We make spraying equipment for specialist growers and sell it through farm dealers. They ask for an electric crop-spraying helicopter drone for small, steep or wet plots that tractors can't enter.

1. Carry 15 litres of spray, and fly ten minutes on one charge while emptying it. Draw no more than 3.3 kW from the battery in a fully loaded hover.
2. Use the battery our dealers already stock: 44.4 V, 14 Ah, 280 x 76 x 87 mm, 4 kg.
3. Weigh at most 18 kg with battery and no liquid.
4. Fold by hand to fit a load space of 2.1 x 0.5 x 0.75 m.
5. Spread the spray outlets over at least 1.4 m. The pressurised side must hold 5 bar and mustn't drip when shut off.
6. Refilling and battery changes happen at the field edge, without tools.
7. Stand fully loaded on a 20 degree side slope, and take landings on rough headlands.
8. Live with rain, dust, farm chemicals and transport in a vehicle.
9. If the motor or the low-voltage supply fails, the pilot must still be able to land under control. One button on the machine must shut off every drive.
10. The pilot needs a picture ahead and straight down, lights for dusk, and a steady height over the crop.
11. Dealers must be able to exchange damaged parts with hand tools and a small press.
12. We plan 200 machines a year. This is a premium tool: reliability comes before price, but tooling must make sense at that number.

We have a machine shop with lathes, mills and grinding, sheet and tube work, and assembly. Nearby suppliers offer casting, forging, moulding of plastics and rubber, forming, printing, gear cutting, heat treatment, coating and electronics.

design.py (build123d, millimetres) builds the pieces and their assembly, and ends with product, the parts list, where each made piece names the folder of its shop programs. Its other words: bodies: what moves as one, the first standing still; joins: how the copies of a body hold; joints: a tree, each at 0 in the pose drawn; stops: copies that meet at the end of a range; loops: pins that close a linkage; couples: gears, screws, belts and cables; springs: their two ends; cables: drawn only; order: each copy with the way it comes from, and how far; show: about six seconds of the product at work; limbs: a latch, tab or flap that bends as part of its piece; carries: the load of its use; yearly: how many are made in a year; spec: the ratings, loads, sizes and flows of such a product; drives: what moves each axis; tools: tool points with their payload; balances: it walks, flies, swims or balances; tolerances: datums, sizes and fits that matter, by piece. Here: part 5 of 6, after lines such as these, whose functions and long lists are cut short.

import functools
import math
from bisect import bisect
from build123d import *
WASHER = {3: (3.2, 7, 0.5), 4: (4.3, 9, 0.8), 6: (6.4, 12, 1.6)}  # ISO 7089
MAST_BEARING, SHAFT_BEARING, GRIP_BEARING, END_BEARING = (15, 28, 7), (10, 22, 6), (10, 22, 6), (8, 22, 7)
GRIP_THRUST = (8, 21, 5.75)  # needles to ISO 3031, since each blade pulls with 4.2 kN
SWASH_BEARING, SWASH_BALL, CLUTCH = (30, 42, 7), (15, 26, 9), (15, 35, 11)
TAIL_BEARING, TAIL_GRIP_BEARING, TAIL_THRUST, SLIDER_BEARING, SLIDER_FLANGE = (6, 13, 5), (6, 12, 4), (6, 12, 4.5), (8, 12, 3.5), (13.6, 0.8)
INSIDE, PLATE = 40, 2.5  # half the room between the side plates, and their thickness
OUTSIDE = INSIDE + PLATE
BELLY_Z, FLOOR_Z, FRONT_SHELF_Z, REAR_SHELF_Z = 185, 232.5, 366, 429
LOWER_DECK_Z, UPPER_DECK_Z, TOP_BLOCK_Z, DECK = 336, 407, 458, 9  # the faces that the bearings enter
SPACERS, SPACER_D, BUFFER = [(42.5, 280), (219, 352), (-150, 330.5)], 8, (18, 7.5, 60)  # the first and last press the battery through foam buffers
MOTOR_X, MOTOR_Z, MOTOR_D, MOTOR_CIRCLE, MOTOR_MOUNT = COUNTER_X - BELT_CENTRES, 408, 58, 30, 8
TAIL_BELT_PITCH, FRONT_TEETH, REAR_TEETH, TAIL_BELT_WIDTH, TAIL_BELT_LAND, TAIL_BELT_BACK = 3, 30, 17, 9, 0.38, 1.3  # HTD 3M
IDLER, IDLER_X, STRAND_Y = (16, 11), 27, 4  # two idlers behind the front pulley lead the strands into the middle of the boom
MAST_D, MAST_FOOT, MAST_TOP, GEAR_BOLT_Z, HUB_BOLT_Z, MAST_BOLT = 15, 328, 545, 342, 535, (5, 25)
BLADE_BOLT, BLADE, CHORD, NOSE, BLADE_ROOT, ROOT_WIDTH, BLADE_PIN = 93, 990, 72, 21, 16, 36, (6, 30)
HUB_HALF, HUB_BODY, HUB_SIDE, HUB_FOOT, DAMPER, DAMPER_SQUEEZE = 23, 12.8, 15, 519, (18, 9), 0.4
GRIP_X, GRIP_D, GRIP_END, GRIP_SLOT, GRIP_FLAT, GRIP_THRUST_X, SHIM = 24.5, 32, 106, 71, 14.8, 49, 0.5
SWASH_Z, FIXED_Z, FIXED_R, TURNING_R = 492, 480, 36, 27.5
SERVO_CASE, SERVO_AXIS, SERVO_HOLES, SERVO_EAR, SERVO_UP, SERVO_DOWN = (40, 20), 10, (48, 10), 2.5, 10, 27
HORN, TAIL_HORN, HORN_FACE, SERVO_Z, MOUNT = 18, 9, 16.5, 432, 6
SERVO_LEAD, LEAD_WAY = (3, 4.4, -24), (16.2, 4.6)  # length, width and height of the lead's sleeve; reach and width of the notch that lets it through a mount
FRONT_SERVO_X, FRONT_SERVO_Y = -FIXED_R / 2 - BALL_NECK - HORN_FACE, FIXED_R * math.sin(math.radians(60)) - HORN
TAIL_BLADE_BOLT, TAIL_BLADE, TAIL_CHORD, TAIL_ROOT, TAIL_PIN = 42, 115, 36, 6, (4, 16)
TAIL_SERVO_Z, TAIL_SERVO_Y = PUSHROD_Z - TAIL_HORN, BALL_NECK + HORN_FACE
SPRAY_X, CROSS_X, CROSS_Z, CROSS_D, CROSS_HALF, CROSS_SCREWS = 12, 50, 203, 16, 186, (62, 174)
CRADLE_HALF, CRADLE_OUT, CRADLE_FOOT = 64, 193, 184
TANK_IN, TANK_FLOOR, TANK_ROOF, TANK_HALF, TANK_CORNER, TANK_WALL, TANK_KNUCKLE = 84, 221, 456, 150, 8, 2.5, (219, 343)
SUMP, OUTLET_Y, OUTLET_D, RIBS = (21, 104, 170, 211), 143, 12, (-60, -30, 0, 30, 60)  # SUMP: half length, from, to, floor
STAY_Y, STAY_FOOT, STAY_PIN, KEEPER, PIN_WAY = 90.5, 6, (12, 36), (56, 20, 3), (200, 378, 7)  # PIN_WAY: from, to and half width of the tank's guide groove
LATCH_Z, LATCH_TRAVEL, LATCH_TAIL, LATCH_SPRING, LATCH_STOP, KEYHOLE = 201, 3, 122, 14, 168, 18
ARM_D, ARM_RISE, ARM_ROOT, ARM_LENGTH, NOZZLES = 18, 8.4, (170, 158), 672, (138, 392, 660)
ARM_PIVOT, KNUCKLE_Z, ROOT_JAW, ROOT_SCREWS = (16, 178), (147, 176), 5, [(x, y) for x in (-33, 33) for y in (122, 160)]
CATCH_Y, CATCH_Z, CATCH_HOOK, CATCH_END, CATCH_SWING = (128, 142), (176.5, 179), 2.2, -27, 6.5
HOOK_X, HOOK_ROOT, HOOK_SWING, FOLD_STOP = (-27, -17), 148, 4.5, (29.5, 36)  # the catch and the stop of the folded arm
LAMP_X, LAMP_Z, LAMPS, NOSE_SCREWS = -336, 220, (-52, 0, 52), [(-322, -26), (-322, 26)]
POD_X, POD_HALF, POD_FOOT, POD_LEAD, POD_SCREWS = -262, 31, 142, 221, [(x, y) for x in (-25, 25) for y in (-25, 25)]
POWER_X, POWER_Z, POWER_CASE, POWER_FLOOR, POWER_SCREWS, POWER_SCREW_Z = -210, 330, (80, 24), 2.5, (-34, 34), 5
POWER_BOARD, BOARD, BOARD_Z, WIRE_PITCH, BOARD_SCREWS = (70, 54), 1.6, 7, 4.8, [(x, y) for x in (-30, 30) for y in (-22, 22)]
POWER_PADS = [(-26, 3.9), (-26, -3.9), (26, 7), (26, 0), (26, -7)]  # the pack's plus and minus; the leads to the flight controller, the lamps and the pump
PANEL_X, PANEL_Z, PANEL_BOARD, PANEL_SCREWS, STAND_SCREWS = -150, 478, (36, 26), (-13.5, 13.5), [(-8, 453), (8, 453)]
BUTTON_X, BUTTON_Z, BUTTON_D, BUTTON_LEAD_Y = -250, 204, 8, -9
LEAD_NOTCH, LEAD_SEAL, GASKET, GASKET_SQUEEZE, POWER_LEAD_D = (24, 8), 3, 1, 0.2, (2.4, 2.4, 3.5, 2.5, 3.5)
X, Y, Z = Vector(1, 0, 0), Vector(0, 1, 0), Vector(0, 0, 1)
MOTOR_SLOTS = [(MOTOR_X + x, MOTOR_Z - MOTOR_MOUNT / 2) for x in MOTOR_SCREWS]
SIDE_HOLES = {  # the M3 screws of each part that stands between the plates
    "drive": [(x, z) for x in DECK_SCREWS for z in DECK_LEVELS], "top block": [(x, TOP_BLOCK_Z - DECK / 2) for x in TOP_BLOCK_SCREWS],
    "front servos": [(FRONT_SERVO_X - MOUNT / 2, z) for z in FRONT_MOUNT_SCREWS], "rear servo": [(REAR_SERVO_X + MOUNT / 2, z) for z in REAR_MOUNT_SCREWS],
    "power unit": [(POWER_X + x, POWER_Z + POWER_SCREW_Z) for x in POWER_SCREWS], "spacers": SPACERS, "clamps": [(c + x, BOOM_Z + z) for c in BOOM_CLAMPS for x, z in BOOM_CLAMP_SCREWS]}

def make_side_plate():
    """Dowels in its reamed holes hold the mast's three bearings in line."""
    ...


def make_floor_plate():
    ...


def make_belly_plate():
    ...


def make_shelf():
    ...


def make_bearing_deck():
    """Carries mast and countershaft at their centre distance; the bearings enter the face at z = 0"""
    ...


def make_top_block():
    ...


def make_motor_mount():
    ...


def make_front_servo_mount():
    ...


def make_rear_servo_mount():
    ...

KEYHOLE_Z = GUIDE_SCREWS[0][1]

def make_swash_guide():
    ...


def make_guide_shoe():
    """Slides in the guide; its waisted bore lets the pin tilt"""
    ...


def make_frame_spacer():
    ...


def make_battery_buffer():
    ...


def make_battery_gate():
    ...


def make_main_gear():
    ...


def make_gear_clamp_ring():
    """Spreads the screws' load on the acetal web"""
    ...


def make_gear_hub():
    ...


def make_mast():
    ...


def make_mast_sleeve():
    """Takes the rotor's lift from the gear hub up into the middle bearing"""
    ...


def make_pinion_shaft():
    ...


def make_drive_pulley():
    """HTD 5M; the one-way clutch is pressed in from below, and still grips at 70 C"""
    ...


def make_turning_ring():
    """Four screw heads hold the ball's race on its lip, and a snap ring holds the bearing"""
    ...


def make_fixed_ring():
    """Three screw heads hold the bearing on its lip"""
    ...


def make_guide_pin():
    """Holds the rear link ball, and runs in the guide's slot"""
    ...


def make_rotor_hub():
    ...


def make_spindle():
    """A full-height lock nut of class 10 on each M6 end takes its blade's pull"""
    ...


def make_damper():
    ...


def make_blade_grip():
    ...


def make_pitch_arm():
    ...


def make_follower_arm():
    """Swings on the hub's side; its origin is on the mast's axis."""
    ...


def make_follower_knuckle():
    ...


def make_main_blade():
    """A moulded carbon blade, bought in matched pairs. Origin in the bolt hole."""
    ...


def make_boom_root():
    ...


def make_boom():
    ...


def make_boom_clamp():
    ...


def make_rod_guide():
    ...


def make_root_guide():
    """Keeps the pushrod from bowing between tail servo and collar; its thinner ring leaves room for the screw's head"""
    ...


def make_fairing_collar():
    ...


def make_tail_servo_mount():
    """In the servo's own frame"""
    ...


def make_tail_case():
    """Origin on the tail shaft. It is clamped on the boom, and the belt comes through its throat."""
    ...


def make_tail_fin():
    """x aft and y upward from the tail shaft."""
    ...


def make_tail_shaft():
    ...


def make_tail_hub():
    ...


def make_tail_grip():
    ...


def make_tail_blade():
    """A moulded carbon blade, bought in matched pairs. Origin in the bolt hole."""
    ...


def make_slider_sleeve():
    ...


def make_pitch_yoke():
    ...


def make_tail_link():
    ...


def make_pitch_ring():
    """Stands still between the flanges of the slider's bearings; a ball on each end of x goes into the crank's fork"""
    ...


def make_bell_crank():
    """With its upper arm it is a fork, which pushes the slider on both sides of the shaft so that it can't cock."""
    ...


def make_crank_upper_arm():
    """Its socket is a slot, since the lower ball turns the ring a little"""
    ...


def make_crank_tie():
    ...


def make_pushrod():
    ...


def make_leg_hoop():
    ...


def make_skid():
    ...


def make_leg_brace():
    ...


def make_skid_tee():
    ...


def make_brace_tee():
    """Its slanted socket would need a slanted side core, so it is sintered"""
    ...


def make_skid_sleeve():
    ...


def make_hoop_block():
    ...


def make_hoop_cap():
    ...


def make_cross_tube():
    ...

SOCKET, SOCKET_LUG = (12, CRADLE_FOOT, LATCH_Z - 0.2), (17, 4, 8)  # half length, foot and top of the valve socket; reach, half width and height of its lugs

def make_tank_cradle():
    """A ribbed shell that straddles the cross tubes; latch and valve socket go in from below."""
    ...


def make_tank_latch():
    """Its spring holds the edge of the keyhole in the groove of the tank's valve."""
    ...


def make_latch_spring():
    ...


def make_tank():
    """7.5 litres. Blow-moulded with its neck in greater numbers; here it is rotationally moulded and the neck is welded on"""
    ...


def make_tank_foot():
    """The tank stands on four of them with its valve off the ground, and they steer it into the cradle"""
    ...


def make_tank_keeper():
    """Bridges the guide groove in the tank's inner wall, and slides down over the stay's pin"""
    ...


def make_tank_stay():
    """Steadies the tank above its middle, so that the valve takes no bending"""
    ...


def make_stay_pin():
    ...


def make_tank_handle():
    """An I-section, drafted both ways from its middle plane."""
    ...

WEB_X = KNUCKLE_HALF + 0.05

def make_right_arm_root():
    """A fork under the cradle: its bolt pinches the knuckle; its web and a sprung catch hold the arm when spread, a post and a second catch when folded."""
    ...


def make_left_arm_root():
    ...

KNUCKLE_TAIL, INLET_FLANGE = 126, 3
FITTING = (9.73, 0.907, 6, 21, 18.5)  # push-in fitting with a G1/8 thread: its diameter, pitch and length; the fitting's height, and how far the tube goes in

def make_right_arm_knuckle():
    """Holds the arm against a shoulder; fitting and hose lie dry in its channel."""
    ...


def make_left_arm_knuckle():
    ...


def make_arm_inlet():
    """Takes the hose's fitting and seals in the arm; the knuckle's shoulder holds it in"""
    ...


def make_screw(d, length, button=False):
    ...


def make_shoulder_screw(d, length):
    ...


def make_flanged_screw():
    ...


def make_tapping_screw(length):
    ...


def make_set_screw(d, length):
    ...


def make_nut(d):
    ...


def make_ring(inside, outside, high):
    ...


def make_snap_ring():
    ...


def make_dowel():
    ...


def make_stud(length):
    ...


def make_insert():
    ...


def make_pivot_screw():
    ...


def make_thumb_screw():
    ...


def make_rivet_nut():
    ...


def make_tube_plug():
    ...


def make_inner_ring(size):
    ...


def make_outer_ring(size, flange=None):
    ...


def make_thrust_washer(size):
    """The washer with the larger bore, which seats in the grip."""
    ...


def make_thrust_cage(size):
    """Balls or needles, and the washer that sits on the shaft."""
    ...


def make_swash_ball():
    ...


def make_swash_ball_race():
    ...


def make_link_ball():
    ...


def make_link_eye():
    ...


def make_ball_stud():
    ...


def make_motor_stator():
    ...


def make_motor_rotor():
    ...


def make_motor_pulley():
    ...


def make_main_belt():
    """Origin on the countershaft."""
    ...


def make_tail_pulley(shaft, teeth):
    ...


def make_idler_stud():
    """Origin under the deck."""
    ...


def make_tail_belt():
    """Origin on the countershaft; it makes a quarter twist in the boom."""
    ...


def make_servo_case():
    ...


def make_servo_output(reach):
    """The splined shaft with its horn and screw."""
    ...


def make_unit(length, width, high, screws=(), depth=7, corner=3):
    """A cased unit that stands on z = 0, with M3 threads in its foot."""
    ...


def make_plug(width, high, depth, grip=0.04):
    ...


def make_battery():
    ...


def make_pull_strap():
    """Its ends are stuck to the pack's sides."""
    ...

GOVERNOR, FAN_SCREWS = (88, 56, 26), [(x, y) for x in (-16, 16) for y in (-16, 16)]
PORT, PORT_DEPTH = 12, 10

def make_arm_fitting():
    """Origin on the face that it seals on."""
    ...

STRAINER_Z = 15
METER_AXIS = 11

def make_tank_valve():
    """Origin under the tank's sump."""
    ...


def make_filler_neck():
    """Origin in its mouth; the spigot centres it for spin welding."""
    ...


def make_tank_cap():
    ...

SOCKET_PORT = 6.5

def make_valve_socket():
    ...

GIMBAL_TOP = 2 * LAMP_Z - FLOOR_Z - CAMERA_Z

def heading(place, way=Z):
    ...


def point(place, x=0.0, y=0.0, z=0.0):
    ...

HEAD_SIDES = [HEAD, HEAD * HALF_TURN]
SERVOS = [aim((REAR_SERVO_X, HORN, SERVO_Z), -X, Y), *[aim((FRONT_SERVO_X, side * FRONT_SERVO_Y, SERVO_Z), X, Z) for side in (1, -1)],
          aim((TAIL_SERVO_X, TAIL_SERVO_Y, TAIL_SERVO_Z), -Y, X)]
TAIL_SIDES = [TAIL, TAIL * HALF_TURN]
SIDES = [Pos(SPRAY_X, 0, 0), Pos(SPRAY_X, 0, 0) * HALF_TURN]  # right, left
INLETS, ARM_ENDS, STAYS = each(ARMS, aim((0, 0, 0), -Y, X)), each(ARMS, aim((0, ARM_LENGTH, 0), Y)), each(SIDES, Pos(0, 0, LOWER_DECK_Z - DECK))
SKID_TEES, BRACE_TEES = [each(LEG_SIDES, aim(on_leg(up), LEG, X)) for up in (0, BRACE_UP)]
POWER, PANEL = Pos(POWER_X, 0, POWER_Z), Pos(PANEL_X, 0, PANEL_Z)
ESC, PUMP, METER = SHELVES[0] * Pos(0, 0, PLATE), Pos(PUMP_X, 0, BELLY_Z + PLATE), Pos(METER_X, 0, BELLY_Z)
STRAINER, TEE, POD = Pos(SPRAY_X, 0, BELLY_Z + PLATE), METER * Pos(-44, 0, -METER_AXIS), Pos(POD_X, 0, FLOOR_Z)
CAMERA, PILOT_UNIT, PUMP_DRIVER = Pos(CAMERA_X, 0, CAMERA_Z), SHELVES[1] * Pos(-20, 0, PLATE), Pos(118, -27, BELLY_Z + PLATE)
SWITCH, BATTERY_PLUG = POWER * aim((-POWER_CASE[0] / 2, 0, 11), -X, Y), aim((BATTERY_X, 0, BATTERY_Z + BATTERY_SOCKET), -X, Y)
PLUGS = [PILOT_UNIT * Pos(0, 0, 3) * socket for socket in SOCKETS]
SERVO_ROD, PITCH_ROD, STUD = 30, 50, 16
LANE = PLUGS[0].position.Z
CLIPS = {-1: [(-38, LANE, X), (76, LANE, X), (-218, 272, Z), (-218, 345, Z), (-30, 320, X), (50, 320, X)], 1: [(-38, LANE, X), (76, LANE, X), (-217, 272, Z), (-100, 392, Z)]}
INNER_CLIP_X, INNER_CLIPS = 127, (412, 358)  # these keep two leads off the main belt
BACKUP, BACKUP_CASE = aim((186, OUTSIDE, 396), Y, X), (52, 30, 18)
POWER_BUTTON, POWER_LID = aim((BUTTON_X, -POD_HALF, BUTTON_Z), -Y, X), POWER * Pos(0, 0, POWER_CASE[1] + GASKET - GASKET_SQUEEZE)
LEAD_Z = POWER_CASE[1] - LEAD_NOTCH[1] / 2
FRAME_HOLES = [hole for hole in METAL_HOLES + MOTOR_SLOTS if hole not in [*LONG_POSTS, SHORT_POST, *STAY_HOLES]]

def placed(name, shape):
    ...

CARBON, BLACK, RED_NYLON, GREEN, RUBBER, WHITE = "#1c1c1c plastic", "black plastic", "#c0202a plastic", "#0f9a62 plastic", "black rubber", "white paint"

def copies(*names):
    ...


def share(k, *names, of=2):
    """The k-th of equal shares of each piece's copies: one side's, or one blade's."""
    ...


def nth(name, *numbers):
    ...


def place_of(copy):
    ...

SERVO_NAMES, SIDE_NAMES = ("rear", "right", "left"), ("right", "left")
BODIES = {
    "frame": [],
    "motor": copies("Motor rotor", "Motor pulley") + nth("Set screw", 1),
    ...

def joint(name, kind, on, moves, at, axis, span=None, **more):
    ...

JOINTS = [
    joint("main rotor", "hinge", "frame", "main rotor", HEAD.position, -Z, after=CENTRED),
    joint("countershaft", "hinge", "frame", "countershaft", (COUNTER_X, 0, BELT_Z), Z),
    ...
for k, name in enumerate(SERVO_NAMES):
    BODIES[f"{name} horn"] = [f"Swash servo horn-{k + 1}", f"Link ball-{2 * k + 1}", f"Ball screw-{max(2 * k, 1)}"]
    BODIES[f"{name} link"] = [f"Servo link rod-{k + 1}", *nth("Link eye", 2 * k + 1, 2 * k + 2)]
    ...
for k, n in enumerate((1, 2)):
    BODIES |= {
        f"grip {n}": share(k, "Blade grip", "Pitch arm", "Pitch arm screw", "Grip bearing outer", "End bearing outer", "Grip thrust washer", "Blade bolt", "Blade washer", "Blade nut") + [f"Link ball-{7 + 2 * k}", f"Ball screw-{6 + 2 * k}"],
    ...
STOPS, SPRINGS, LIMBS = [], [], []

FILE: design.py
for k, (name, side) in enumerate(zip(SIDE_NAMES, (1, -1))):
    BODIES |= {
        f"{name} arm": [f"{name.title()} arm knuckle-1", *share(k, "Arm fitting", "Arm inlet", "Arm O-ring", "Spray arm", "Arm plug", "Nozzle body", "Drip valve cap", "Nozzle cap", "Nozzle tip")],
        f"{name} latch": share(k, "Tank latch"),
        f"{name} tank": share(k, "Tank", "Tank foot", "Tank keeper", "Filler neck", "Tank cap", "Tank handle", "Tank valve", "Rivet nut", "Handle screw"),
    }
    JOINTS += [
        joint(f"{name} arm fold", "hinge", "frame", f"{name} arm", (SPRAY_X + ARM_PIVOT[0], side * ARM_PIVOT[1], sum(KNUCKLE_Z) / 2), -side * Z, [0, 90], after={f"{name} arm catch": CATCH_SWING, f"{name} arm hook": HOOK_SWING},
              holds_by=[f"{name.title()} arm knuckle-1", f"{name.title()} arm root-1"]),
        joint(f"{name} latch", "slide", "frame", f"{name} latch", point(SIDES[k], 0, LATCH_STOP, LATCH_Z), -side * Y, [0, LATCH_TRAVEL]),
        joint(f"{name} tank", "slide", "frame", f"{name} tank", point(SIDES[k], 0, OUTLET_Y, LATCH_Z), Z, [0, LOWER_DECK_Z + STAY_PIN[1] - TANK_FLOOR], comes_out=True, after={f"{name} latch": LATCH_TRAVEL},
              holds_by=[f"Tank valve-{k + 1}", f"Tank latch-{k + 1}"]),
    ]
    STOPS += [*[{"joint": f"{name} arm fold", "at": at, "between": [f"{name.title()} arm knuckle-1", f"{name.title()} arm root-1"]} for at in (0, 90)],
              *[{"joint": f"{name} latch", "at": at, "between": [f"Tank latch-{k + 1}", f"Tank cradle-{k + 1}"]} for at in (0, LATCH_TRAVEL)]]
    near, far = sorted((side * (CATCH_Y[0] - 0.5), side * (CATCH_Y[1] + 0.5)))
    LIMBS.append({"name": f"{name} arm catch", "of": f"{name.title()} arm root-1", "box": [[CATCH_END - 1, near, KNUCKLE_Z[1] - CATCH_HOOK - 1], [WEB_X - 0.1, far, CATCH_Z[1] + 1]],
                  "at": [SPRAY_X + WEB_X, (near + far) / 2, sum(CATCH_Z) / 2], "axis": [0, 1, 0], "range": [0, CATCH_SWING]})
    near, far = sorted((side * (HOOK_ROOT + 0.1), side * (ARM_PIVOT[1] + 4.5)))
    LIMBS.append({"name": f"{name} arm hook", "of": f"{name.title()} arm root-1", "box": [[HOOK_X[0] - 0.5, near, KNUCKLE_Z[1] - CATCH_HOOK - 1], [HOOK_X[1] + 0.5, far, CATCH_Z[1] + 1]],
                  "at": [SPRAY_X + sum(HOOK_X) / 2, side * HOOK_ROOT, sum(CATCH_Z) / 2], "axis": [side, 0, 0], "range": [0, HOOK_SWING]})
    SPRINGS.append({"copy": f"Latch spring-{k + 1}", "from": ["frame", list(point(SIDES[k], 0, LATCH_TAIL - LATCH_SPRING, LATCH_Z + 2))],
                    "to": [f"{name} latch", list(point(SIDES[k], 0, LATCH_TAIL, LATCH_Z + 2))]})


def joined(how, first, second):
    """Each copy of the first list with its own, or the nearest shared one, of the second."""
    return [[copy, second[k * len(second) // len(first)], how] for k, copy in enumerate(first)]


JOINS = [
    *joined("glue", copies("Mast bearing outer"), copies("Bearing deck", "Top bearing block")),
    *[j for a, b in (("Countershaft bearing outer", "Bearing deck"), ("Grip bearing outer", "Blade grip"), ("End bearing outer", "Blade grip"), ("Tail grip bearing outer", "Tail grip"), ("Tail bearing outer", "Tail case"),
                     ("Tail bearing inner", "Tail shaft"), ("Swash bearing inner", "Swash turning ring"),
                     ("Swash bearing outer", "Swash fixed ring"), ("Swash ball race", "Swash turning ring"), ("Slider bearing outer", "Pitch ring"), ("Tail boom", "Boom root"),
                     ("Arm plug", "Spray arm"), ("Arm inlet", "Spray arm"), ("Pull strap", "Battery"), ("Window", "Right hood"), ("Window", "Left hood"), ("Headlamp", "Lamp bar"), ("Radar", "Radar pod"), ("Right hood", "Left hood"),
                     ("Inlet seal", "Power case"), ("Outlet seal", "Power case"), ("Lead clip", "Side plate"), ("Power button", "Radar pod"),
                     ("Flight controller", "Damping pad"), ("Battery strip", "Floor plate"), ("Pump controller", "Belly plate"))
      for j in joined("glue", copies(a), copies(b))],
    *joined("glue", copies("Spray arm"), copies("Right arm knuckle", "Left arm knuckle")),
    ["Main switch-1", "Power case-1", "glue"], ["Thermal pad-1", "Power case-1", "glue"], ["Damping pad-1", "Shelf-2", "glue"], ["Satellite antenna-1", "Shelf-2", "glue"],
    ["Backup pack-1", "Side plate-2", "glue"], *[[clip, f"Side plate-{1 + (k >= len(CLIPS[-1]))}", "glue"] for k, clip in enumerate(copies("Cable clip"))],
    *[j for a, b in (("One-way clutch", "Drive pulley"), ("One-way clutch", "Pinion shaft"), ("Countershaft bearing inner", "Pinion shaft"),
                     ("Battery plug", "Battery"), ("Lead plug", "Flight controller"), ("Supply plug", "Flight controller"), ("Slider bearing inner", "Slider sleeve"),
                     ("Damper", "Rotor hub"),
                     ("Pitch yoke", "Slider sleeve"), ("Damper", "Spindle"), ("Skid sleeve", "Skid"), ("Skid plug", "Skid"), ("Gate insert", "Battery gate"), ("Hose tee", "Flow meter"))
      for j in joined("press", copies(a), copies(b))],
    *joined("press", copies("Battery buffer"), nth("Frame spacer", 1, 3)), *joined("press", copies("Dowel"), 2 * [*nth("Bearing deck", 1, 1, 2, 2), *nth("Top bearing block", 1, 1)]),
    ["Snap ring-1", "Swash turning ring-1", "snap"], *joined("weld", copies("Tank foot"), copies("Tank")), *joined("weld", copies("Tank keeper"), copies("Tank")),
    *joined("press", copies("Nose insert"), ["Lamp bar-1", "Radar pod-1", "Radar pod-1"]),
    *joined("crimp", copies("Rivet nut"), copies("Tank")), *joined("weld", copies("Tank valve"), copies("Tank")), *joined("weld", copies("Filler neck"), copies("Tank")),
    *[j for a, b in (("Boom clamp", "Boom root"), ("Tail case", "Tail boom"), ("Rod guide", "Tail boom"), ("Root guide", "Boom root"), ("Hoop cap", "Leg hoop"), ("Nozzle body", "Spray arm"))
      for j in joined("clamp", copies(a), copies(b))],
]


def put(parts, way=None, travel=30, **more):
    return [{"put": list(parts), **({"from": [round(v, 5) for v in way], "travel": travel} if way else {}), **more}]


def fit(parts, way=Z, travel=30):
    """Each copy comes along its own axis; those that come the same way share a step."""
    steps = {}
    for copy in parts:
        steps.setdefault(tuple(round(v, 5) + 0.0 for v in heading(place_of(copy), way)), []).append(copy)
    return [step for way, same in steps.items() for step in put(same, way, travel)]


def unit(number, *names, way=Z, travel=30):
    """The parts of one bought unit go in together."""
    return put([f"{name}-{number}" for name in names], heading(place_of(f"{names[0]}-{number}"), way), travel)


def bearing(name, number, way=-Z, travel=20):
    return unit(number, f"{name} outer", f"{name} inner", way=way, travel=travel)


def group(name, *steps):
    return [{"group": name, "steps": [step for part in steps for step in part]}]


def link_group(name, rod, ends):
    return group(name, put(rod), *[unit(n, "Link eye", "Link ball", travel=12) for n in ends])


def servo_link(k):
    name = f"{SERVO_NAMES[k]} link"
    return [*link_group(name, [f"Servo link rod-{k + 1}"], (2 * k + 1, 2 * k + 2)), *put([f"@{name}"], Z, 70), *fit([f"Ball screw-{max(2 * k, 1)}"])]


def grip_steps(k, kind, grip, thrust, shim, first, second, extra=()):
    """A grip takes its first bearing, goes on its shaft, and is filled from the fork's side."""
    n, out = k + 1, heading(place_of(f"{grip}-{k + 1}"), X)
    return [*group(f"{kind} {n}", put([f"{grip}-{n}"]), bearing(*first), *extra), *put([f"@{kind} {n}"], out, 60),
            *unit(n, f"{thrust} washer", f"{thrust} cage", travel=65), *fit([f"{shim}-{n}"], travel=65), *bearing(*second, Z, 65)]


def dowels(block):
    return fit([copy for side in (0, 1) for copy in share(3 * side + block - 1, "Dowel", of=6)], travel=10)


def left_screws(holes):
    return fit([f"Frame screw-{FRAME_HOLES.index(hole) + 1}" for hole in holes if hole in FRAME_HOLES])


# Every screw that goes into metal and has no lock nut takes medium threadlocker, but for the thumb screws.
ORDER = [
    *[step for n, name in ((1, "lower deck"), (2, "upper deck")) for step in group(name, put([f"Bearing deck-{n}"]), bearing("Mast bearing", n), bearing("Countershaft bearing", n), dowels(n),
                                                                                       *[unit(k, "Idler stud", "Idler roller", way=-Z) for k in (1, 2) if n == 2])],
    *group("top block", put(["Top bearing block-1"]), bearing("Mast bearing", 3), dowels(3)),
    *group("main gear", put(["Gear hub-1"]), fit(["Main gear-1"]), fit(["Gear clamp ring-1"]), fit(copies("Gear screw"))),
    *group("pulley", put(["Drive pulley-1"]), fit(["One-way clutch-1"], -Z)),
    *group("countershaft", put(["Pinion shaft-1"]), put(["@pulley"], Z, 60), fit(["Front tail pulley-1"]), fit(["Pulley screw-1"])),
    *group("motor", put(["Motor mount-1"]), unit(1, "Motor stator", "Motor rotor", travel=60), fit(copies("Motor screw")), fit(["Motor pulley-1"], -Z, 40), fit(["Set screw-1"])),
    *group("front servos", put(["Front servo mount-1"]), *[unit(n, "Swash servo case", "Swash servo horn", travel=40) for n in (2, 3)], fit(copies("Servo screw")[4:]),
           *[servo_link(k) for k in (1, 2)]),
    *group("rear servo", put(["Rear servo mount-1"]), unit(1, "Swash servo case", "Swash servo horn", travel=40), fit(copies("Servo screw")[:4]), servo_link(0)),
    *group("tail servo", put(["Tail servo mount-1"]), unit(1, "Tail servo case", "Tail servo horn", travel=40), fit(copies("Tail servo screw")),
           unit(11, "Link eye", "Link ball", travel=12), fit(["Ball screw-10"]), put(["Link stud-3"], X, 12)),
    *group("power unit", put(["Power case-1"]), fit(["Thermal pad-1"]), fit(["Power board-1"]), fit(copies("Board screw")), fit(copies("Inlet seal", "Outlet seal"), Y),
           fit(["Lid gasket-1"]), fit(["Power lid-1"]), fit(copies("Lid screw")), fit(["Main switch-1"])),
    *group("front shelf", put(["Shelf-1"]), fit(["Speed controller-1"]), fit(copies("Controller screw")), fit(["Cooling fan-1"]), fit(copies("Fan screw"))),
    *group("rear shelf", put(["Shelf-2"]), fit(["Damping pad-1", "Satellite antenna-1"]), fit(["Flight controller-1"]), fit(copies("Lead plug", "Supply plug"), travel=8)),
    *group("panel", put(["Panel stand-1"]), fit(["Panel board-1"]), fit(copies("Panel screw"))),
    *group("pump deck", put(["Belly plate-1"]), fit(copies("Pump", "Strainer", "Pump controller")), fit(copies("Belly screw")[:6]),
           fit(["Flow meter-1"], -Z), fit(copies("Belly screw")[6:]), fit(["Hose tee-1"], -X, 12), fit(["Strainer cap-1"], -Z, 60)),
    *group("lamps", put(["Lamp bar-1"]), fit(copies("Headlamp")), fit(nth("Nose insert", 1, 2)), unit(1, "Camera gimbal", "Camera", way=-Z), fit(copies("Gimbal screw"))),
    *group("radar", put(["Radar pod-1"]), fit(["Radar-1"], travel=80), fit(["Power button-1"]), fit(nth("Nose insert", 3, 4, 5, 6))),
    *group("floor", put(["Floor plate-1"]), put(["@lamps"], -Z), put(["@radar"], -Z), fit(copies("Nose screw")), fit(copies("Battery strip"))),
    *[step for n in (1, 2) for step in group(f"hoop {n}", put([f"Leg hoop-{n}"]), fit([f"Brace tee-{2 * n - 1}"], -Z, 130),
                                             put([f"Leg brace-{n}"], path=[[0, -12.8, 0], [40, 0, 0]]),
                                             put([f"Brace tee-{2 * n}"], heading(BRACE_TEES[1], -Z), 130, aside={f"Leg brace-{n}": [0, 12.8, 0]}),
                                             fit(share(n - 1, "Skid tee"), -Z, 50), fit(share(n - 1, "Hoop block")), fit(share(n - 1, "Hoop cap"), -Z), fit(share(n - 1, "Hoop screw")))],
    *[step for n in (1, 2) for step in group(f"skid {n}", put([f"Skid-{n}"]), put([f"Skid sleeve-{2 * n - 1}"], X, 500), fit([f"Skid plug-{2 * n}"]))],
    *group("drive", put(["@lower deck"]), put(["@main gear"], Z), put(["@countershaft"], Z, 50), fit(["Mast sleeve-1"]),
           put(["Main belt-1"], Z, 50), put(["Tail belt-1"], in_place="threaded"), put(["@upper deck"], Z)),

    # The frame is built up on the left side plate: each part is screwed to it as it goes on, and dowels place the bearings' blocks
    *put(["Side plate-1"]), *fit(nth("Lead clip", 1, 2), travel=8),
    *[step for name, way, travel in (("drive", Y, 130), ("top block", Y, 130), ("motor", Z, 80), ("front servos", Z, 90), ("rear servo", Y, 130), ("power unit", Y, 130))
      for step in (*put([f"@{name}"], way, travel), *left_screws(SIDE_HOLES.get(name, MOTOR_SLOTS)))],
    *[step for name in ("front shelf", "rear shelf", "panel", "pump deck", "floor") for step in put([f"@{name}"], Y, 130)], *fit(nth("Side screw", 1, 2)),
    *put(copies("Frame spacer"), Y, 90), *left_screws(SPACERS), *put(copies("Battery buffer"), Y, 90), *put(copies("Boom clamp"), Y, 90), *left_screws(SIDE_HOLES["clamps"]),
    *put(["@tail servo"], Y, 90), *group("right plate", put(["Side plate-2"]), fit(nth("Lead clip", 3, 4), travel=8)), *put(["@right plate"], Y, 40),
    *put(["@hoop 1"], -Z, 60), *put(["@hoop 2"], -Z, 60),
    *fit(copies("Frame screw")[len(FRAME_HOLES):]), *fit(copies("Side screw")[2:]), *fit(copies("Long canopy post", "Short canopy post")), *fit(copies("Cable clip", "Backup pack")),
    *put(["@skid 1"], -X, 470), *put(["@skid 2"], -X, 470), *fit(copies("Tee bolt")), *fit(copies("Tee nut"), travel=8), *put(nth("Skid sleeve", 2, 4), X, 60), *fit(nth("Skid plug", 1, 3)),

    # Mast, swashplate and head
    *fit(["Mast-1"], travel=140), *fit(["Mast bolt-1"], travel=40), *fit(["Mast washer-1"], travel=40), *fit(["Mast nut-1"], travel=40),
    *group("fixed ring", put(["Swash fixed ring-1"]), bearing("Swash bearing", 1), fit(nth("Swash screw", 5, 6, 7))),
    *group("swashplate", put(["Swash turning ring-1"]), unit(1, "Swash ball race", "Swash ball"), fit(nth("Swash screw", 1, 2, 3, 4)), put(["@fixed ring"], -Z), fit(["Snap ring-1"], -Z, 10)),
    *put(["@swashplate"], Z, 90),
    *fit(nth("Ball screw", 3, 5), travel=16), *fit(["Guide pin-1"], travel=50),
    *group("guide", put(["Swash guide-1"]), put(["Guide shoe-1"], path=[[0, 0, KEYHOLE_Z - FIXED_Z], [10, 0, 0]])), *put(["@guide"], X, 20), *fit(copies("Guide screw")),
    *group("head", put(["Rotor hub-1"]), fit(copies("Damper")), fit(["Spindle-1"], travel=110), fit(copies("Damper washer"), travel=60),
           *[grip_steps(k, "Grip", "Blade grip", "Grip thrust", "Grip shim", ("Grip bearing", k + 1), ("End bearing", k + 1),
                        [fit([f"Pitch arm-{k + 1}"], -Y), fit(share(k, "Pitch arm screw"))]) for k in (0, 1)],
           fit(copies("Spindle washer"), travel=60), fit(copies("Spindle nut"), travel=60)),
    *put(["@head"], Z, 50), *fit(["Mast bolt-2"], travel=40), *fit(["Mast washer-2"]), *fit(["Mast nut-2"]),
    *[step for n in (1, 2) for step in (*group(f"follower link {n}", put([f"Follower knuckle-{n}"]), fit([f"Link stud-{n}"], -Z), unit(12 + n, "Link eye", "Link ball", travel=12)),
                                        *put([f"@follower link {n}"], heading(HEAD_SIDES[n - 1], -Y), 40))],
    *fit(copies("Follower arm"), Y), *fit(copies("Follower screw")),
    *[step for n in (1, 2) for step in (*link_group(f"pitch link {n}", [f"Pitch link rod-{n}"], (5 + 2 * n, 6 + 2 * n)), *put([f"@pitch link {n}"], heading(HEAD_SIDES[n - 1], -Y), 40))],
    *fit(nth("Ball screw", 6, 7, 8, 9, 12, 13), travel=16),

    # Tail
    *group("slider", put(["Slider sleeve-1"]), group("ring", put(["Pitch ring-1"]), bearing("Slider bearing", 1), bearing("Slider bearing", 2), fit(copies("Ball stud"))), put(["@ring"], Y), put(["Pitch yoke-1"], Y)),
    *group("tail rotor", put(["Tail hub-1"]), *[grip_steps(k, "Tail grip", "Tail grip", "Tail thrust", "Tail grip shim", *[("Tail grip bearing", 2 * k + n) for n in (1, 2)]) for k in (0, 1)],
           fit(copies("Tail hub washer"), travel=40), fit(copies("Tail hub screw"), travel=40)),
    *group("tail case", put(["Tail case-1"]), *[put([f"Tail bearing outer-{n}", f"Tail bearing inner-{n}"], path=[[0, -side * 6, 0], [40, 0, 0]]) for n, side in ((1, 1), (2, -1))]),
    *group("boom", put(["Boom root-1"]), put(["Tail boom-1"], X, 90), put(["Fairing collar-1"], -X, 500), put(["Root guide-1"], -X, 300), put(["Rod guide-1"], X, 600), put(["Rod guide-2"], X, 340), fit(copies("Rod guide screw"))),
    # The belt is drawn through boom and case, its pulley is laid in the loop, and the shaft is pushed through; the boom slides in clamps and collar to tighten it
    *put(["@boom"], X, 130), *put(["@tail case"], X, 50), *put(["Rear tail pulley-1"], X), *fit(["Tail shaft-1"], travel=40), *fit(["Pulley screw-2"], travel=25),
    *put(["@slider"], Y, 50), *put(["@tail rotor"], Y), *fit(["Set screw-2"]),
    *[step for n in (1, 2) for step in put([f"Tail link-{n}"], heading(TAIL_SIDES[n - 1], -Y), 20)], *fit(copies("Tail link screw"), travel=14),
    *fit(copies("Clamp bolt"), travel=45), *fit(copies("Clamp nut"), travel=8), *fit(["Tail fin-1"]), *fit(copies("Fin screw")),
    *fit(copies("Crank washer"), travel=10), *put(["Bell crank-1"], -Z), *fit(["Crank screw-1"]), *fit(["Crank tie-1"]), *fit(["Crank upper arm-1"]), *fit(["Crank screw-2"]), *fit(copies("Tie screw")),
    *put(["Pushrod-1"], X, 1100), *put(["Link stud-4"], X, 12), *unit(12, "Link eye", "Link ball", travel=12), *fit(["Ball screw-11"], travel=16),

    # Spray gear
    *put(copies("Cross tube"), Y, 240),

    *[step for k, name in enumerate(SIDE_NAMES) for step in (
        *group(f"{name} inlet", put([f"Arm inlet-{k + 1}"]), put([f"Arm O-ring-{2 * k + 1}"], in_place="opened"), fit([f"Arm fitting-{k + 1}"])),
        *group(f"{name} plug", put([f"Arm plug-{k + 1}"]), put([f"Arm O-ring-{2 * k + 2}"], in_place="opened")),
        *group(f"{name} arm", put([f"Spray arm-{k + 1}"]), put([f"@{name} inlet"], heading(INLETS[k])), put([f"{name.title()} arm knuckle-1"], heading(INLETS[k]), 65),
               *[fit([f"Nozzle body-{3 * k + n}"], Y, ARM_LENGTH + 20 - y) for n, y in enumerate(NOZZLES, 1)], put([f"@{name} plug"], heading(ARM_ENDS[k])),
               fit(share(k, "Drip valve cap")), fit(share(k, "Nozzle tip"), -Z), fit(share(k, "Nozzle cap"), -Z)),
        *group(f"{name} cradle", put([f"Tank cradle-{k + 1}"]), group(f"{name} latch", put([f"Tank latch-{k + 1}"]), fit([f"Latch spring-{k + 1}"], -Z)), put([f"@{name} latch"], -Z),
               fit([f"Valve socket-{k + 1}"], -Z), group(f"{name} root", put([f"{name.title()} arm root-1"]), fit([f"Arm nut-{k + 1}"])), put([f"@{name} root"], -Z), fit(share(k, "Root screw"), travel=50)),
        *put([f"@{name} cradle"], heading(SIDES[k], Y), 160), *fit(share(k, "Cradle bolt"), travel=45), *fit(share(k, "Cradle nut")), *put([f"@{name} arm"], heading(SIDES[k], Y), 90), *fit([f"Arm bolt-{k + 1}"], travel=50))],

    # Battery, canopy, blades and tanks
    *group("battery", put(["Battery-1"]), put(["Pull strap-1"], -X, 70)), *put(["@battery"], -X, 300),
    *group("gate", put(["Battery gate-1"]), fit(copies("Gate insert"))), *put(["@gate"], -X), *fit(copies("Thumb screw")), *fit(["Battery plug-1"]),
    *[step for name, numbers in (("Left", (3, 7, 9)), ("Right", (6, 8, 10))) for step in (
        *group(f"{name} fairing", put([f"{name} fairing-1"]), fit(nth("Grommet", *numbers), travel=8)), *put([f"@{name} fairing"], Y if name == "Right" else -Y, 100))],
    *fit(nth("Grommet", 2, 5), travel=8), *fit(copies("Canopy screw", "Collar screw")),
    *group("hood", put(["Right hood-1"]), put(["Left hood-1"], -Y), fit(["Window-1"]), fit(nth("Grommet", 1, 4), travel=8)), *put(["@hood"], -X, 360), *fit(copies("Hood screw")),
    *[step for n in (1, 2) for step in (*group(f"stay {n}", put([f"Tank stay-{n}"]), fit([f"Stay pin-{n}"]), fit([f"Stay pin screw-{n}"])), *put([f"@stay {n}"], heading(SIDES[n - 1], Y)))],
    *fit(copies("Stay screw")),
    *fit(copies("Main blade"), X, 50), *fit(copies("Blade washer")), *fit(copies("Blade bolt"), travel=45), *fit(copies("Blade nut"), travel=15),
    *fit(copies("Tail blade"), X), *fit(copies("Tail blade bolt")), *fit(copies("Tail blade washer"), travel=12), *fit(copies("Tail blade nut")),
    *[step for k, name in enumerate(SIDE_NAMES) for step in (
        *group(f"{name} tank", put([f"Tank-{k + 1}"]), fit([f"Tank valve-{k + 1}"], -Z), fit(share(k, "Tank foot"), -Z), fit(share(k, "Tank keeper")), fit([f"Filler neck-{k + 1}"]),
               fit(share(k, "Rivet nut")), fit([f"Tank handle-{k + 1}"]), put(share(k, "Handle screw"), path=[[0, 0, 14], [0, 30, 0]]), fit([f"Tank cap-{k + 1}"])),
        *put([f"@{name} tank"], path=[[0, 0, 40], list(heading(SIDES[k], Y) * 40)], aside={f"Tank latch-{k + 1}": list(heading(SIDES[k], -Y) * LATCH_TRAVEL)}))],
]


def cable(d, finish, *corners, ends_on="frame"):
    """A lead or hose from corner to corner, bent at a little over three diameters."""
    corners, through = [Vector(c) for c in corners], []
    ways = [(b - a).normalized() for a, b in zip(corners, corners[1:])]
    stations = [(corners[0], ways[0])]
    for corner, before, after in zip(corners[1:], ways, ways[1:]):
        half, r = math.radians(before.get_angle(after)) / 2, 3.05 * d
        stations += [(corner - before * r * math.tan(half), before), (corner + (after - before).normalized() * r * (1 / math.cos(half) - 1), (before + after).normalized()),
                     (corner + after * r * math.tan(half), after)]
    for at, way in [*stations, (corners[-1], ways[-1])]:
        if through and (at - Vector(through[-1][1])).length < 1:
            through.pop()
        through.append(["frame", [round(v, 2) for v in at], [round(v, 3) for v in way]])
    through[-1][0] = ends_on
    return {"d": d, "finish": finish, "through": through}


def to_plug(number, y):
    """The last corners of a lead that runs along the outside of a side plate to a plug of the flight controller."""
    end = point(PLUGS[number - 1], z=5)
    return (end.X, y, end.Z), end


RED_LEAD, HOSE, SEATED = "#c0202a rubber", "#e6c81e plastic", PORT - PORT_DEPTH + 1  # SEATED: where a tube ends in its port
BOARD_TOP, ESC_TOP = POWER_Z + BOARD_Z + BOARD, FRONT_SHELF_Z + PLATE + GOVERNOR[2]
POWER_IN, POWER_OUT, POWER_LEADS = POWER_X + POWER_PADS[0][0], POWER_X + POWER_PADS[2][0], POWER_Z + LEAD_Z
BUTTON_LEADS = [(point(POWER_BUTTON, z=-14) + Z * side, (BUTTON_X, BUTTON_LEAD_Y, BUTTON_Z + side), (-219.5, BUTTON_LEAD_Y, BUTTON_Z + side), (-219.5, side * 45.3, BUTTON_Z + side)) for side in (-1, 1)]
HOSE_END = INLET_FLANGE + FITTING[3] - FITTING[4] + 1

#   The two-pole button on the radar's pod is the stop: it opens the main switch and the backup pack's switch together, so that no drive stays live.
#   Throttle hold from the transmitter stops the motor and leaves the servos live.
# 44.4 V, 3 A: main switch to the power board.
# 8 V, 5 A from the power board: flight controller, and through its plugs the camera (0.4 A) and the four servos (2.5 A each at the peak), each with its own potentiometer.
#   The backup pack feeds the same rail through its ideal diode and a 15 A plug of its own: it takes the peaks, and the whole 10.8 A if the board fails.
# 12 V, 5 A from the power board: pump controller and pump (3.8 A), three lamps (0.5 A). The fan runs off the speed controller's socket.
# 5 V, 1 A from the flight controller: radar, satellite antenna, flow meter, status panel.
# Signals from the flight controller: speed controller (governor, speed from back-EMF), pump controller, servos.
CABLES = [
    *[lead for y, pad, finish in ((5, POWER_PADS[0][1], RED_LEAD), (-5, POWER_PADS[1][1], RUBBER)) for lead in (
        cable(6, finish, point(BATTERY_PLUG, y, 0, 15), point(BATTERY_PLUG, y, 0, 54), point(SWITCH, y, 0, 49), point(SWITCH, y, 0, 26)),
        cable(6, finish, point(SWITCH, y, -15, 13), point(SWITCH, y, -40, 13), point(ESC, -GOVERNOR[0] / 2, y, 12.5)),
        cable(POWER_LEAD_D[0], finish, point(SWITCH, pad, -9), (POWER_IN, pad, POWER_LEADS), (POWER_IN, pad, BOARD_TOP)))],
    cable(1.5, RUBBER, *BUTTON_LEADS[0], (-219.5, -45.3, 329.5), (-268, -45.3, 329.5), (-268, -24, 329.5)),
    cable(1.5, RUBBER, *BUTTON_LEADS[1], (-219.5, 45.3, 385), (-170, 45.3, LANE - 2.8), (163, 45.3, LANE - 2.8), point(BACKUP, -23, -BACKUP_CASE[1] / 2, 2.8)),
    *[cable(5, finish, (-155, y, ESC_TOP), (-143, y, MOTOR_Z + 4.5), (MOTOR_X - math.sqrt(MOTOR_D ** 2 / 4 - y * y), y, MOTOR_Z + 4.5)) for y, finish in ((-5.5, RED_LEAD), (0, RUBBER), (5.5, "blue rubber"))],
    cable(1.5, RUBBER, point(ESC, -20, 12, 32), point(ESC, -30, 17, 32), point(ESC, -30, 17, GOVERNOR[2])),
    cable(2.5, RUBBER, (-152, -19, ESC_TOP), (-152, -19, 420), (-152, -50.5, 420), (-126, -50.5, LANE), *to_plug(2, -50.5)),
    cable(3.5, RUBBER, (POWER_OUT, 7, BOARD_TOP), (POWER_OUT, 7, POWER_LEADS), (-158, 7, POWER_LEADS), (-100, 30, POWER_LEADS), (-100, 54.5, POWER_LEADS), (-100, 54.5, LANE), *to_plug(8, 54.5)),
    *[cable(2.5, RUBBER, (-63, side * (FRONT_SERVO_Y + SERVO_LEAD[1] / 2), LANE), (-63, side * 47.5, LANE), *to_plug(n, side * 47.5)) for side, n in ((-1, 1), (1, 6))],
    cable(2.5, RUBBER, (83, 29.5, SERVO_Z), (96, 29.5, SERVO_Z), (106, 0, LANE), point(PLUGS[11], z=5)),
    cable(2.5, RUBBER, point(SERVOS[3], SERVO_AXIS + SERVO_LEAD[0], 0, SERVO_LEAD[2]), (215.5, 47.5, TAIL_SERVO_Z), (215.5, 47.5, 418), (182, 47.5, 426), *to_plug(10, 47.5)),
    cable(3, RUBBER, point(BACKUP, -17, -BACKUP_CASE[1] / 2, 6), *to_plug(9, OUTSIDE + 6)),
    cable(2.5, RUBBER, point(PANEL, 0, 10.5), (PANEL_X, 10.5, 420), (PANEL_X, 50.5, 420), (-126, 50.5, LANE), *to_plug(7, 50.5)),
    cable(2.5, RUBBER, (214, -20, 436), (214, -37, LANE), *to_plug(5, -37)),
    cable(2.5, RUBBER, (POD_X, 0, POD_FOOT + 33), (POD_X, 0, POD_LEAD), (POD_X, -47.5, POD_LEAD), (-216, -47.5, POD_LEAD), (-216, -47.5, 385), (-170, -53.5, LANE), *to_plug(3, -53.5)),
    cable(2.5, RUBBER, point(CAMERA, 12, -22, GIMBAL_TOP - 1.5), point(CAMERA, 22, -22, GIMBAL_TOP - 1.5), (-294, -51, 214), (-220, -51, 214), (-220, -51, 385), (-174, -56.5, LANE), *to_plug(4, -56.5)),
    cable(2.5, RUBBER, (POWER_OUT, 0, BOARD_TOP), (POWER_OUT, 0, POWER_LEADS), (-160, 0, POWER_LEADS), (-140, 0, 344), (-112, 12, 345.5), (-112, 47.5, 345.5), (-128, 47.5, 322), (-216, 47.5, 300),
          (-216, 47.5, LAMP_Z), (-290, LAMPS[2] + 3, LAMP_Z), (LAMP_X + 12, LAMPS[2] + 3, LAMP_Z)),
    *[cable(2.5, RUBBER, (LAMP_X + 12, a - 3, LAMP_Z), (-301, a - 3, LAMP_Z), (-301, b + 3, LAMP_Z), (LAMP_X + 12, b + 3, LAMP_Z)) for b, a in zip(LAMPS, LAMPS[1:])],
    cable(3.5, RUBBER, (POWER_OUT, -7, BOARD_TOP), (POWER_OUT, -7, POWER_LEADS), (-158, -7, POWER_LEADS), (-100, -24, POWER_LEADS), (-100, -48, POWER_LEADS), (-100, -48, 320), (68, -48, 320), (68, -48, 268), (68, -20, 268),
          (104, -20, 236), point(PUMP_DRIVER, -14, 6, 12)),
    cable(3.5, RUBBER, point(PUMP_DRIVER, -22, -6, 6), (82, -32, 193.5), (82, -32, 224), (-112, -32, 224), (-112, -15, 220)),
    *[cable(2.5, RUBBER, point(PLUGS[11 + side], z=5), (116, side * 14, LANE), (116, side * 36.8, LANE - 6), (INNER_CLIP_X, side * 36.8, 424), (INNER_CLIP_X, side * 36.8, 346), *end)
      for side, end in ((-1, ((116, -21, 320), point(PUMP_DRIVER, -2, 5, 12))), (1, ((75, 8, 290), point(METER, 3, 8))))],

    # The liquid runs from each tank's valve to the strainer, through pump and meter to the tee, and on into both arms, in polyurethane tube of 8 x 5.
    *[cable(8, HOSE, point(side, 0, OUTLET_Y - SOCKET[0] - SEATED, CRADLE_FOOT + SOCKET_PORT), point(side, 0, 94, CRADLE_FOOT + SOCKET_PORT), point(side, 0, 56, STRAINER.position.Z + STRAINER_Z),
            point(side, 0, 12 + SEATED, STRAINER.position.Z + STRAINER_Z)) for side in SIDES],
    cable(8, HOSE, point(STRAINER, -13 - SEATED, -6, 31), point(STRAINER, -33, -6, 31), point(PUMP, 56, -12, 31), point(PUMP, 36 + SEATED, -12, 31)),
    cable(8, HOSE, point(PUMP, 36 + SEATED, 12, 31), point(PUMP, 58, 12, 31), (-8, 21, 218.5), (141, 21, 218.5), point(METER, 69, 0, -METER_AXIS), point(METER, 32 + SEATED, 0, -METER_AXIS)),
    *[cable(8, HOSE, point(TEE, 0, side * (8 + SEATED)), point(TEE, 0, side * 45), (-78, side * 43, 177), (-78, side * 87.5, 142), point(inlet, z=83.4), point(inlet, z=HOSE_END), ends_on=f"{name} arm")
      for name, side, inlet in zip(SIDE_NAMES, (1, -1), INLETS)],
]

if __name__ == "__main__":
    assembly = Compound(children=[
        *placed("Side plate", make_side_plate()),  # Side plate
        *placed("Floor plate", make_floor_plate()),  # Floor plate
        *placed("Belly plate", make_belly_plate()),  # Belly plate
        *placed("Shelf", make_shelf()),  # Shelf
        *placed("Bearing deck", make_bearing_deck()),  # Bearing deck
        *placed("Top bearing block", make_top_block()),  # Top bearing block
        *placed("Motor mount", make_motor_mount()),  # Motor mount
        *placed("Front servo mount", make_front_servo_mount()),  # Front servo mount
        *placed("Rear servo mount", make_rear_servo_mount()),  # Rear servo mount
        *placed("Swash guide", make_swash_guide()),  # Swash guide
        *placed("Guide shoe", make_guide_shoe()),  # Guide shoe
        *placed("Guide screw", make_screw(3, 8, True)),  # Guide screw
        *placed("Frame spacer", make_frame_spacer()),  # Frame spacer
        *placed("Frame screw", make_screw(3, 10)),  # Frame screw
        *placed("Dowel", make_dowel()),  # Dowel
        *placed("Side screw", make_tapping_screw(13)),  # Side screw
        *placed("Battery", make_battery()),  # Battery
        *placed("Battery buffer", make_battery_buffer()),  # Battery buffer
        *placed("Battery strip", make_unit(16, 72, 1)),  # Battery strip
        *placed("Pull strap", make_pull_strap()),  # Pull strap
        *placed("Battery plug", make_plug(20, 9, 12)),  # Battery plug
        *placed("Battery gate", make_battery_gate()),  # Battery gate
        *placed("Gate insert", make_insert()),  # Gate insert
        *placed("Thumb screw", make_thumb_screw()),  # Thumb screw
        *placed("Motor stator", make_motor_stator()),  # Motor stator
        *placed("Motor rotor", make_motor_rotor()),  # Motor rotor
        *placed("Motor screw", make_screw(4, 14)),  # Motor screw
        *placed("Motor pulley", make_motor_pulley()),  # Motor pulley
        *placed("Main belt", make_main_belt()),  # Main belt
        *placed("Set screw", make_set_screw(4, 5)),  # Set screw
        *placed("Pinion shaft", make_pinion_shaft()),  # Pinion shaft
        *placed("Drive pulley", make_drive_pulley()),  # Drive pulley
        *placed("One-way clutch", make_ring(*CLUTCH)),  # One-way clutch
        *placed("Countershaft bearing outer", make_outer_ring(SHAFT_BEARING)),  # Countershaft bearing outer
        *placed("Countershaft bearing inner", make_inner_ring(SHAFT_BEARING)),  # Countershaft bearing inner
        *placed("Main gear", make_main_gear()),  # Main gear
        *placed("Gear hub", make_gear_hub()),  # Gear hub
        *placed("Gear clamp ring", make_gear_clamp_ring()),  # Gear clamp ring
        *placed("Gear screw", make_screw(4, 14)),  # Gear screw
        *placed("Mast", make_mast()),  # Mast
        *placed("Mast sleeve", make_mast_sleeve()),  # Mast sleeve
        *placed("Mast bearing outer", make_outer_ring(MAST_BEARING)),  # Mast bearing outer
        *placed("Mast bearing inner", make_inner_ring(MAST_BEARING)),  # Mast bearing inner
        *placed("Mast bolt", make_shoulder_screw(*MAST_BOLT)),  # Mast bolt
        *placed("Mast washer", make_ring(*WASHER[4])),  # Mast washer
        *placed("Mast nut", make_nut(4)),  # Mast nut
        *placed("Front tail pulley", make_tail_pulley(SHAFT_BEARING[0], FRONT_TEETH)),  # Front tail pulley
        *placed("Rear tail pulley", make_tail_pulley(TAIL_BEARING[0], REAR_TEETH)),  # Rear tail pulley
        *placed("Tail belt", make_tail_belt()),  # Tail belt
        *placed("Idler stud", make_idler_stud()),  # Idler stud
        *placed("Idler roller", make_ring(7.1, *IDLER)),  # Idler roller
        *placed("Pulley screw", make_set_screw(3, 3)),  # Pulley screw
        *placed("Swash servo case", make_servo_case()),  # Swash servo case
        *placed("Swash servo horn", make_servo_output(HORN)),  # Swash servo horn
        *placed("Tail servo case", make_servo_case()),  # Tail servo case
        *placed("Tail servo horn", make_servo_output(TAIL_HORN)),  # Tail servo horn
        *placed("Servo screw", make_screw(3, 8, True)),  # Servo screw
        *placed("Tail servo mount", make_tail_servo_mount()),  # Tail servo mount
        *placed("Tail servo screw", make_tapping_screw(13)),  # Tail servo screw
        *placed("Swash ball", make_swash_ball()),  # Swash ball
        *placed("Swash ball race", make_swash_ball_race()),  # Swash ball race
        *placed("Swash turning ring", make_turning_ring()),  # Swash turning ring
        *placed("Swash fixed ring", make_fixed_ring()),  # Swash fixed ring
        *placed("Swash bearing outer", make_outer_ring(SWASH_BEARING)),  # Swash bearing outer
        *placed("Swash bearing inner", make_inner_ring(SWASH_BEARING)),  # Swash bearing inner
        *placed("Swash screw", make_flanged_screw()),  # Swash screw
        *placed("Snap ring", make_snap_ring()),  # Snap ring
        *placed("Guide pin", make_guide_pin()),  # Guide pin
        *placed("Link ball", make_link_ball()),  # Link ball
        *placed("Link eye", make_link_eye()),  # Link eye
        *placed("Ball screw", make_screw(3, 14, True)),  # Ball screw
        *placed("Servo link rod", make_stud(SERVO_ROD)),  # Servo link rod
        *placed("Pitch link rod", make_stud(PITCH_ROD)),  # Pitch link rod
        *placed("Link stud", make_stud(STUD)),  # Link stud
        *placed("Rotor hub", make_rotor_hub()),  # Rotor hub
        *placed("Spindle", make_spindle()),  # Spindle
        *placed("Damper", make_damper()),  # Damper
        *placed("Damper washer", make_ring(10.1, 12.8, GRIP_X - HUB_HALF)),  # Damper washer
        *placed("Blade grip", make_blade_grip()),  # Blade grip
        *placed("Pitch arm", make_pitch_arm()),  # Pitch arm
        *placed("Pitch arm screw", make_screw(3, 12)),  # Pitch arm screw
        *placed("Grip bearing outer", make_outer_ring(GRIP_BEARING)),  # Grip bearing outer
        *placed("Grip bearing inner", make_inner_ring(GRIP_BEARING)),  # Grip bearing inner
        *placed("End bearing outer", make_outer_ring(END_BEARING)),  # End bearing outer
        *placed("End bearing inner", make_inner_ring(END_BEARING)),  # End bearing inner
        *placed("Grip thrust washer", make_thrust_washer(GRIP_THRUST)),  # Grip thrust washer
        *placed("Grip thrust cage", make_thrust_cage(GRIP_THRUST)),  # Grip thrust cage
        *placed("Grip shim", make_ring(8.1, 11, SHIM)),  # Grip shim
        *placed("Spindle washer", make_ring(*WASHER[6])),  # Spindle washer
        *placed("Spindle nut", make_nut(6)),  # Spindle nut
        *placed("Main blade", make_main_blade()),  # Main blade
        *placed("Blade bolt", make_shoulder_screw(*BLADE_PIN)),  # Blade bolt
        *placed("Blade washer", make_ring(*WASHER[6])),  # Blade washer
        *placed("Blade nut", make_nut(5)),  # Blade nut
        *placed("Follower arm", make_follower_arm()),  # Follower arm
        *placed("Follower knuckle", make_follower_knuckle()),  # Follower knuckle
        *placed("Follower screw", make_pivot_screw()),  # Follower screw
        *placed("Boom root", make_boom_root()),  # Boom root
        *placed("Tail boom", make_boom()),  # Tail boom
        *placed("Boom clamp", make_boom_clamp()),  # Boom clamp
        *placed("Clamp bolt", make_screw(3, 20)),  # Clamp bolt
        *placed("Clamp nut", make_nut(3)),  # Clamp nut
        *placed("Root guide", make_root_guide()),  # Root guide
        *placed("Rod guide", make_rod_guide()),  # Rod guide
        *placed("Rod guide screw", make_tapping_screw(13)),  # Rod guide screw
        *placed("Fairing collar", make_fairing_collar()),  # Fairing collar
        *placed("Tail case", make_tail_case()),  # Tail case
        *placed("Tail fin", make_tail_fin()),  # Tail fin
        *placed("Fin screw", make_screw(3, 8, True)),  # Fin screw
        *placed("Tail bearing outer", make_outer_ring(TAIL_BEARING, (15, 1))),  # Tail bearing outer
        *placed("Tail bearing inner", make_inner_ring(TAIL_BEARING)),  # Tail bearing inner
        *placed("Tail shaft", make_tail_shaft()),  # Tail shaft
        *placed("Tail hub", make_tail_hub()),  # Tail hub
        *placed("Tail grip", make_tail_grip()),  # Tail grip
        *placed("Tail grip bearing outer", make_outer_ring(TAIL_GRIP_BEARING)),  # Tail grip bearing outer
        *placed("Tail grip bearing inner", make_inner_ring(TAIL_GRIP_BEARING)),  # Tail grip bearing inner
        *placed("Tail thrust washer", make_thrust_washer((6, 11.9, TAIL_THRUST[2]))),  # Tail thrust washer
        *placed("Tail thrust cage", make_thrust_cage(TAIL_THRUST)),  # Tail thrust cage
        *placed("Tail grip shim", make_ring(6.05, 8, SHIM)),  # Tail grip shim
        *placed("Tail hub washer", make_ring(*WASHER[4])),  # Tail hub washer
        *placed("Tail hub screw", make_screw(4, 8)),  # Tail hub screw
        *placed("Tail blade", make_tail_blade()),  # Tail blade
        *placed("Tail blade bolt", make_shoulder_screw(*TAIL_PIN)),  # Tail blade bolt
        *placed("Tail blade washer", make_ring(*WASHER[3])),  # Tail blade washer
        *placed("Tail blade nut", make_nut(3)),  # Tail blade nut
        *placed("Slider sleeve", make_slider_sleeve()),  # Slider sleeve
        *placed("Pitch yoke", make_pitch_yoke()),  # Pitch yoke
        *placed("Pitch ring", make_pitch_ring()),  # Pitch ring
        *placed("Ball stud", make_ball_stud()),  # Ball stud
        *placed("Slider bearing outer", make_outer_ring(SLIDER_BEARING, SLIDER_FLANGE)),  # Slider bearing outer
        *placed("Slider bearing inner", make_inner_ring(SLIDER_BEARING)),  # Slider bearing inner
        *placed("Tail link", make_tail_link()),  # Tail link
        *placed("Tail link screw", make_pivot_screw()),  # Tail link screw
        *placed("Bell crank", make_bell_crank()),  # Bell crank
        *placed("Crank upper arm", make_crank_upper_arm()),  # Crank upper arm
        *placed("Crank tie", make_crank_tie()),  # Crank tie
        *placed("Tie screw", make_screw(3, 12, True)),  # Tie screw
        *placed("Crank washer", make_ring(*WASHER[3])),  # Crank washer
        *placed("Crank screw", make_pivot_screw()),  # Crank screw
        *placed("Pushrod", make_pushrod()),  # Pushrod
        *placed("Leg hoop", make_leg_hoop()),  # Leg hoop
        *placed("Leg brace", make_leg_brace()),  # Leg brace
        *placed("Skid", make_skid()),  # Skid
        *placed("Skid tee", make_skid_tee()),  # Skid tee
        *placed("Brace tee", make_brace_tee()),  # Brace tee
        *placed("Tee bolt", make_screw(3, 25, True)),  # Tee bolt
        *placed("Tee nut", make_nut(3)),  # Tee nut
        *placed("Skid sleeve", make_skid_sleeve()),  # Skid sleeve
        *placed("Skid plug", make_tube_plug()),  # Skid plug
        *placed("Hoop block", make_hoop_block()),  # Hoop block
        *placed("Hoop cap", make_hoop_cap()),  # Hoop cap
        *placed("Hoop screw", make_tapping_screw(13)),  # Hoop screw
        *placed("Cross tube", make_cross_tube()),  # Cross tube
        *placed("Tank cradle", make_tank_cradle()),  # Tank cradle
        *placed("Cradle bolt", make_screw(3, 25, True)),  # Cradle bolt
        *placed("Cradle nut", make_nut(3)),  # Cradle nut
        *placed("Tank latch", make_tank_latch()),  # Tank latch
        *placed("Latch spring", make_latch_spring()),  # Latch spring
        *placed("Valve socket", make_valve_socket()),  # Valve socket
        *placed("Tank valve", make_tank_valve()),  # Tank valve
        *placed("Tank", make_tank()),  # Tank
        *placed("Tank foot", make_tank_foot()),  # Tank foot
        *placed("Tank keeper", make_tank_keeper()),  # Tank keeper
        *placed("Tank stay", make_tank_stay()),  # Tank stay
        *placed("Stay pin", make_stay_pin()),  # Stay pin
        *placed("Stay pin screw", make_screw(5, 25, True)),  # Stay pin screw
        *placed("Stay screw", make_screw(3, 16)),  # Stay screw
        *placed("Filler neck", make_filler_neck()),  # Filler neck
        *placed("Tank cap", make_tank_cap()),  # Tank cap
        *placed("Tank handle", make_tank_handle()),  # Tank handle
        *placed("Rivet nut", make_rivet_nut()),  # Rivet nut
        *placed("Handle screw", make_screw(5, 12, True)),  # Handle screw
        *placed("Right arm root", make_right_arm_root()),  # Right arm root
        *placed("Left arm root", make_left_arm_root()),  # Left arm root
        *placed("Right arm knuckle", make_right_arm_knuckle()),  # Right arm knuckle
        *placed("Left arm knuckle", make_left_arm_knuckle()),  # Left arm knuckle
        *placed("Root screw", make_tapping_screw(13)),  # Root screw
        *placed("Arm bolt", make_screw(5, 45, True)),  # Arm bolt
        *placed("Arm nut", make_nut(5)),  # Arm nut
        *placed("Arm fitting", make_arm_fitting()),  # Arm fitting
        *placed("Arm inlet", make_arm_inlet()),  # Arm inlet
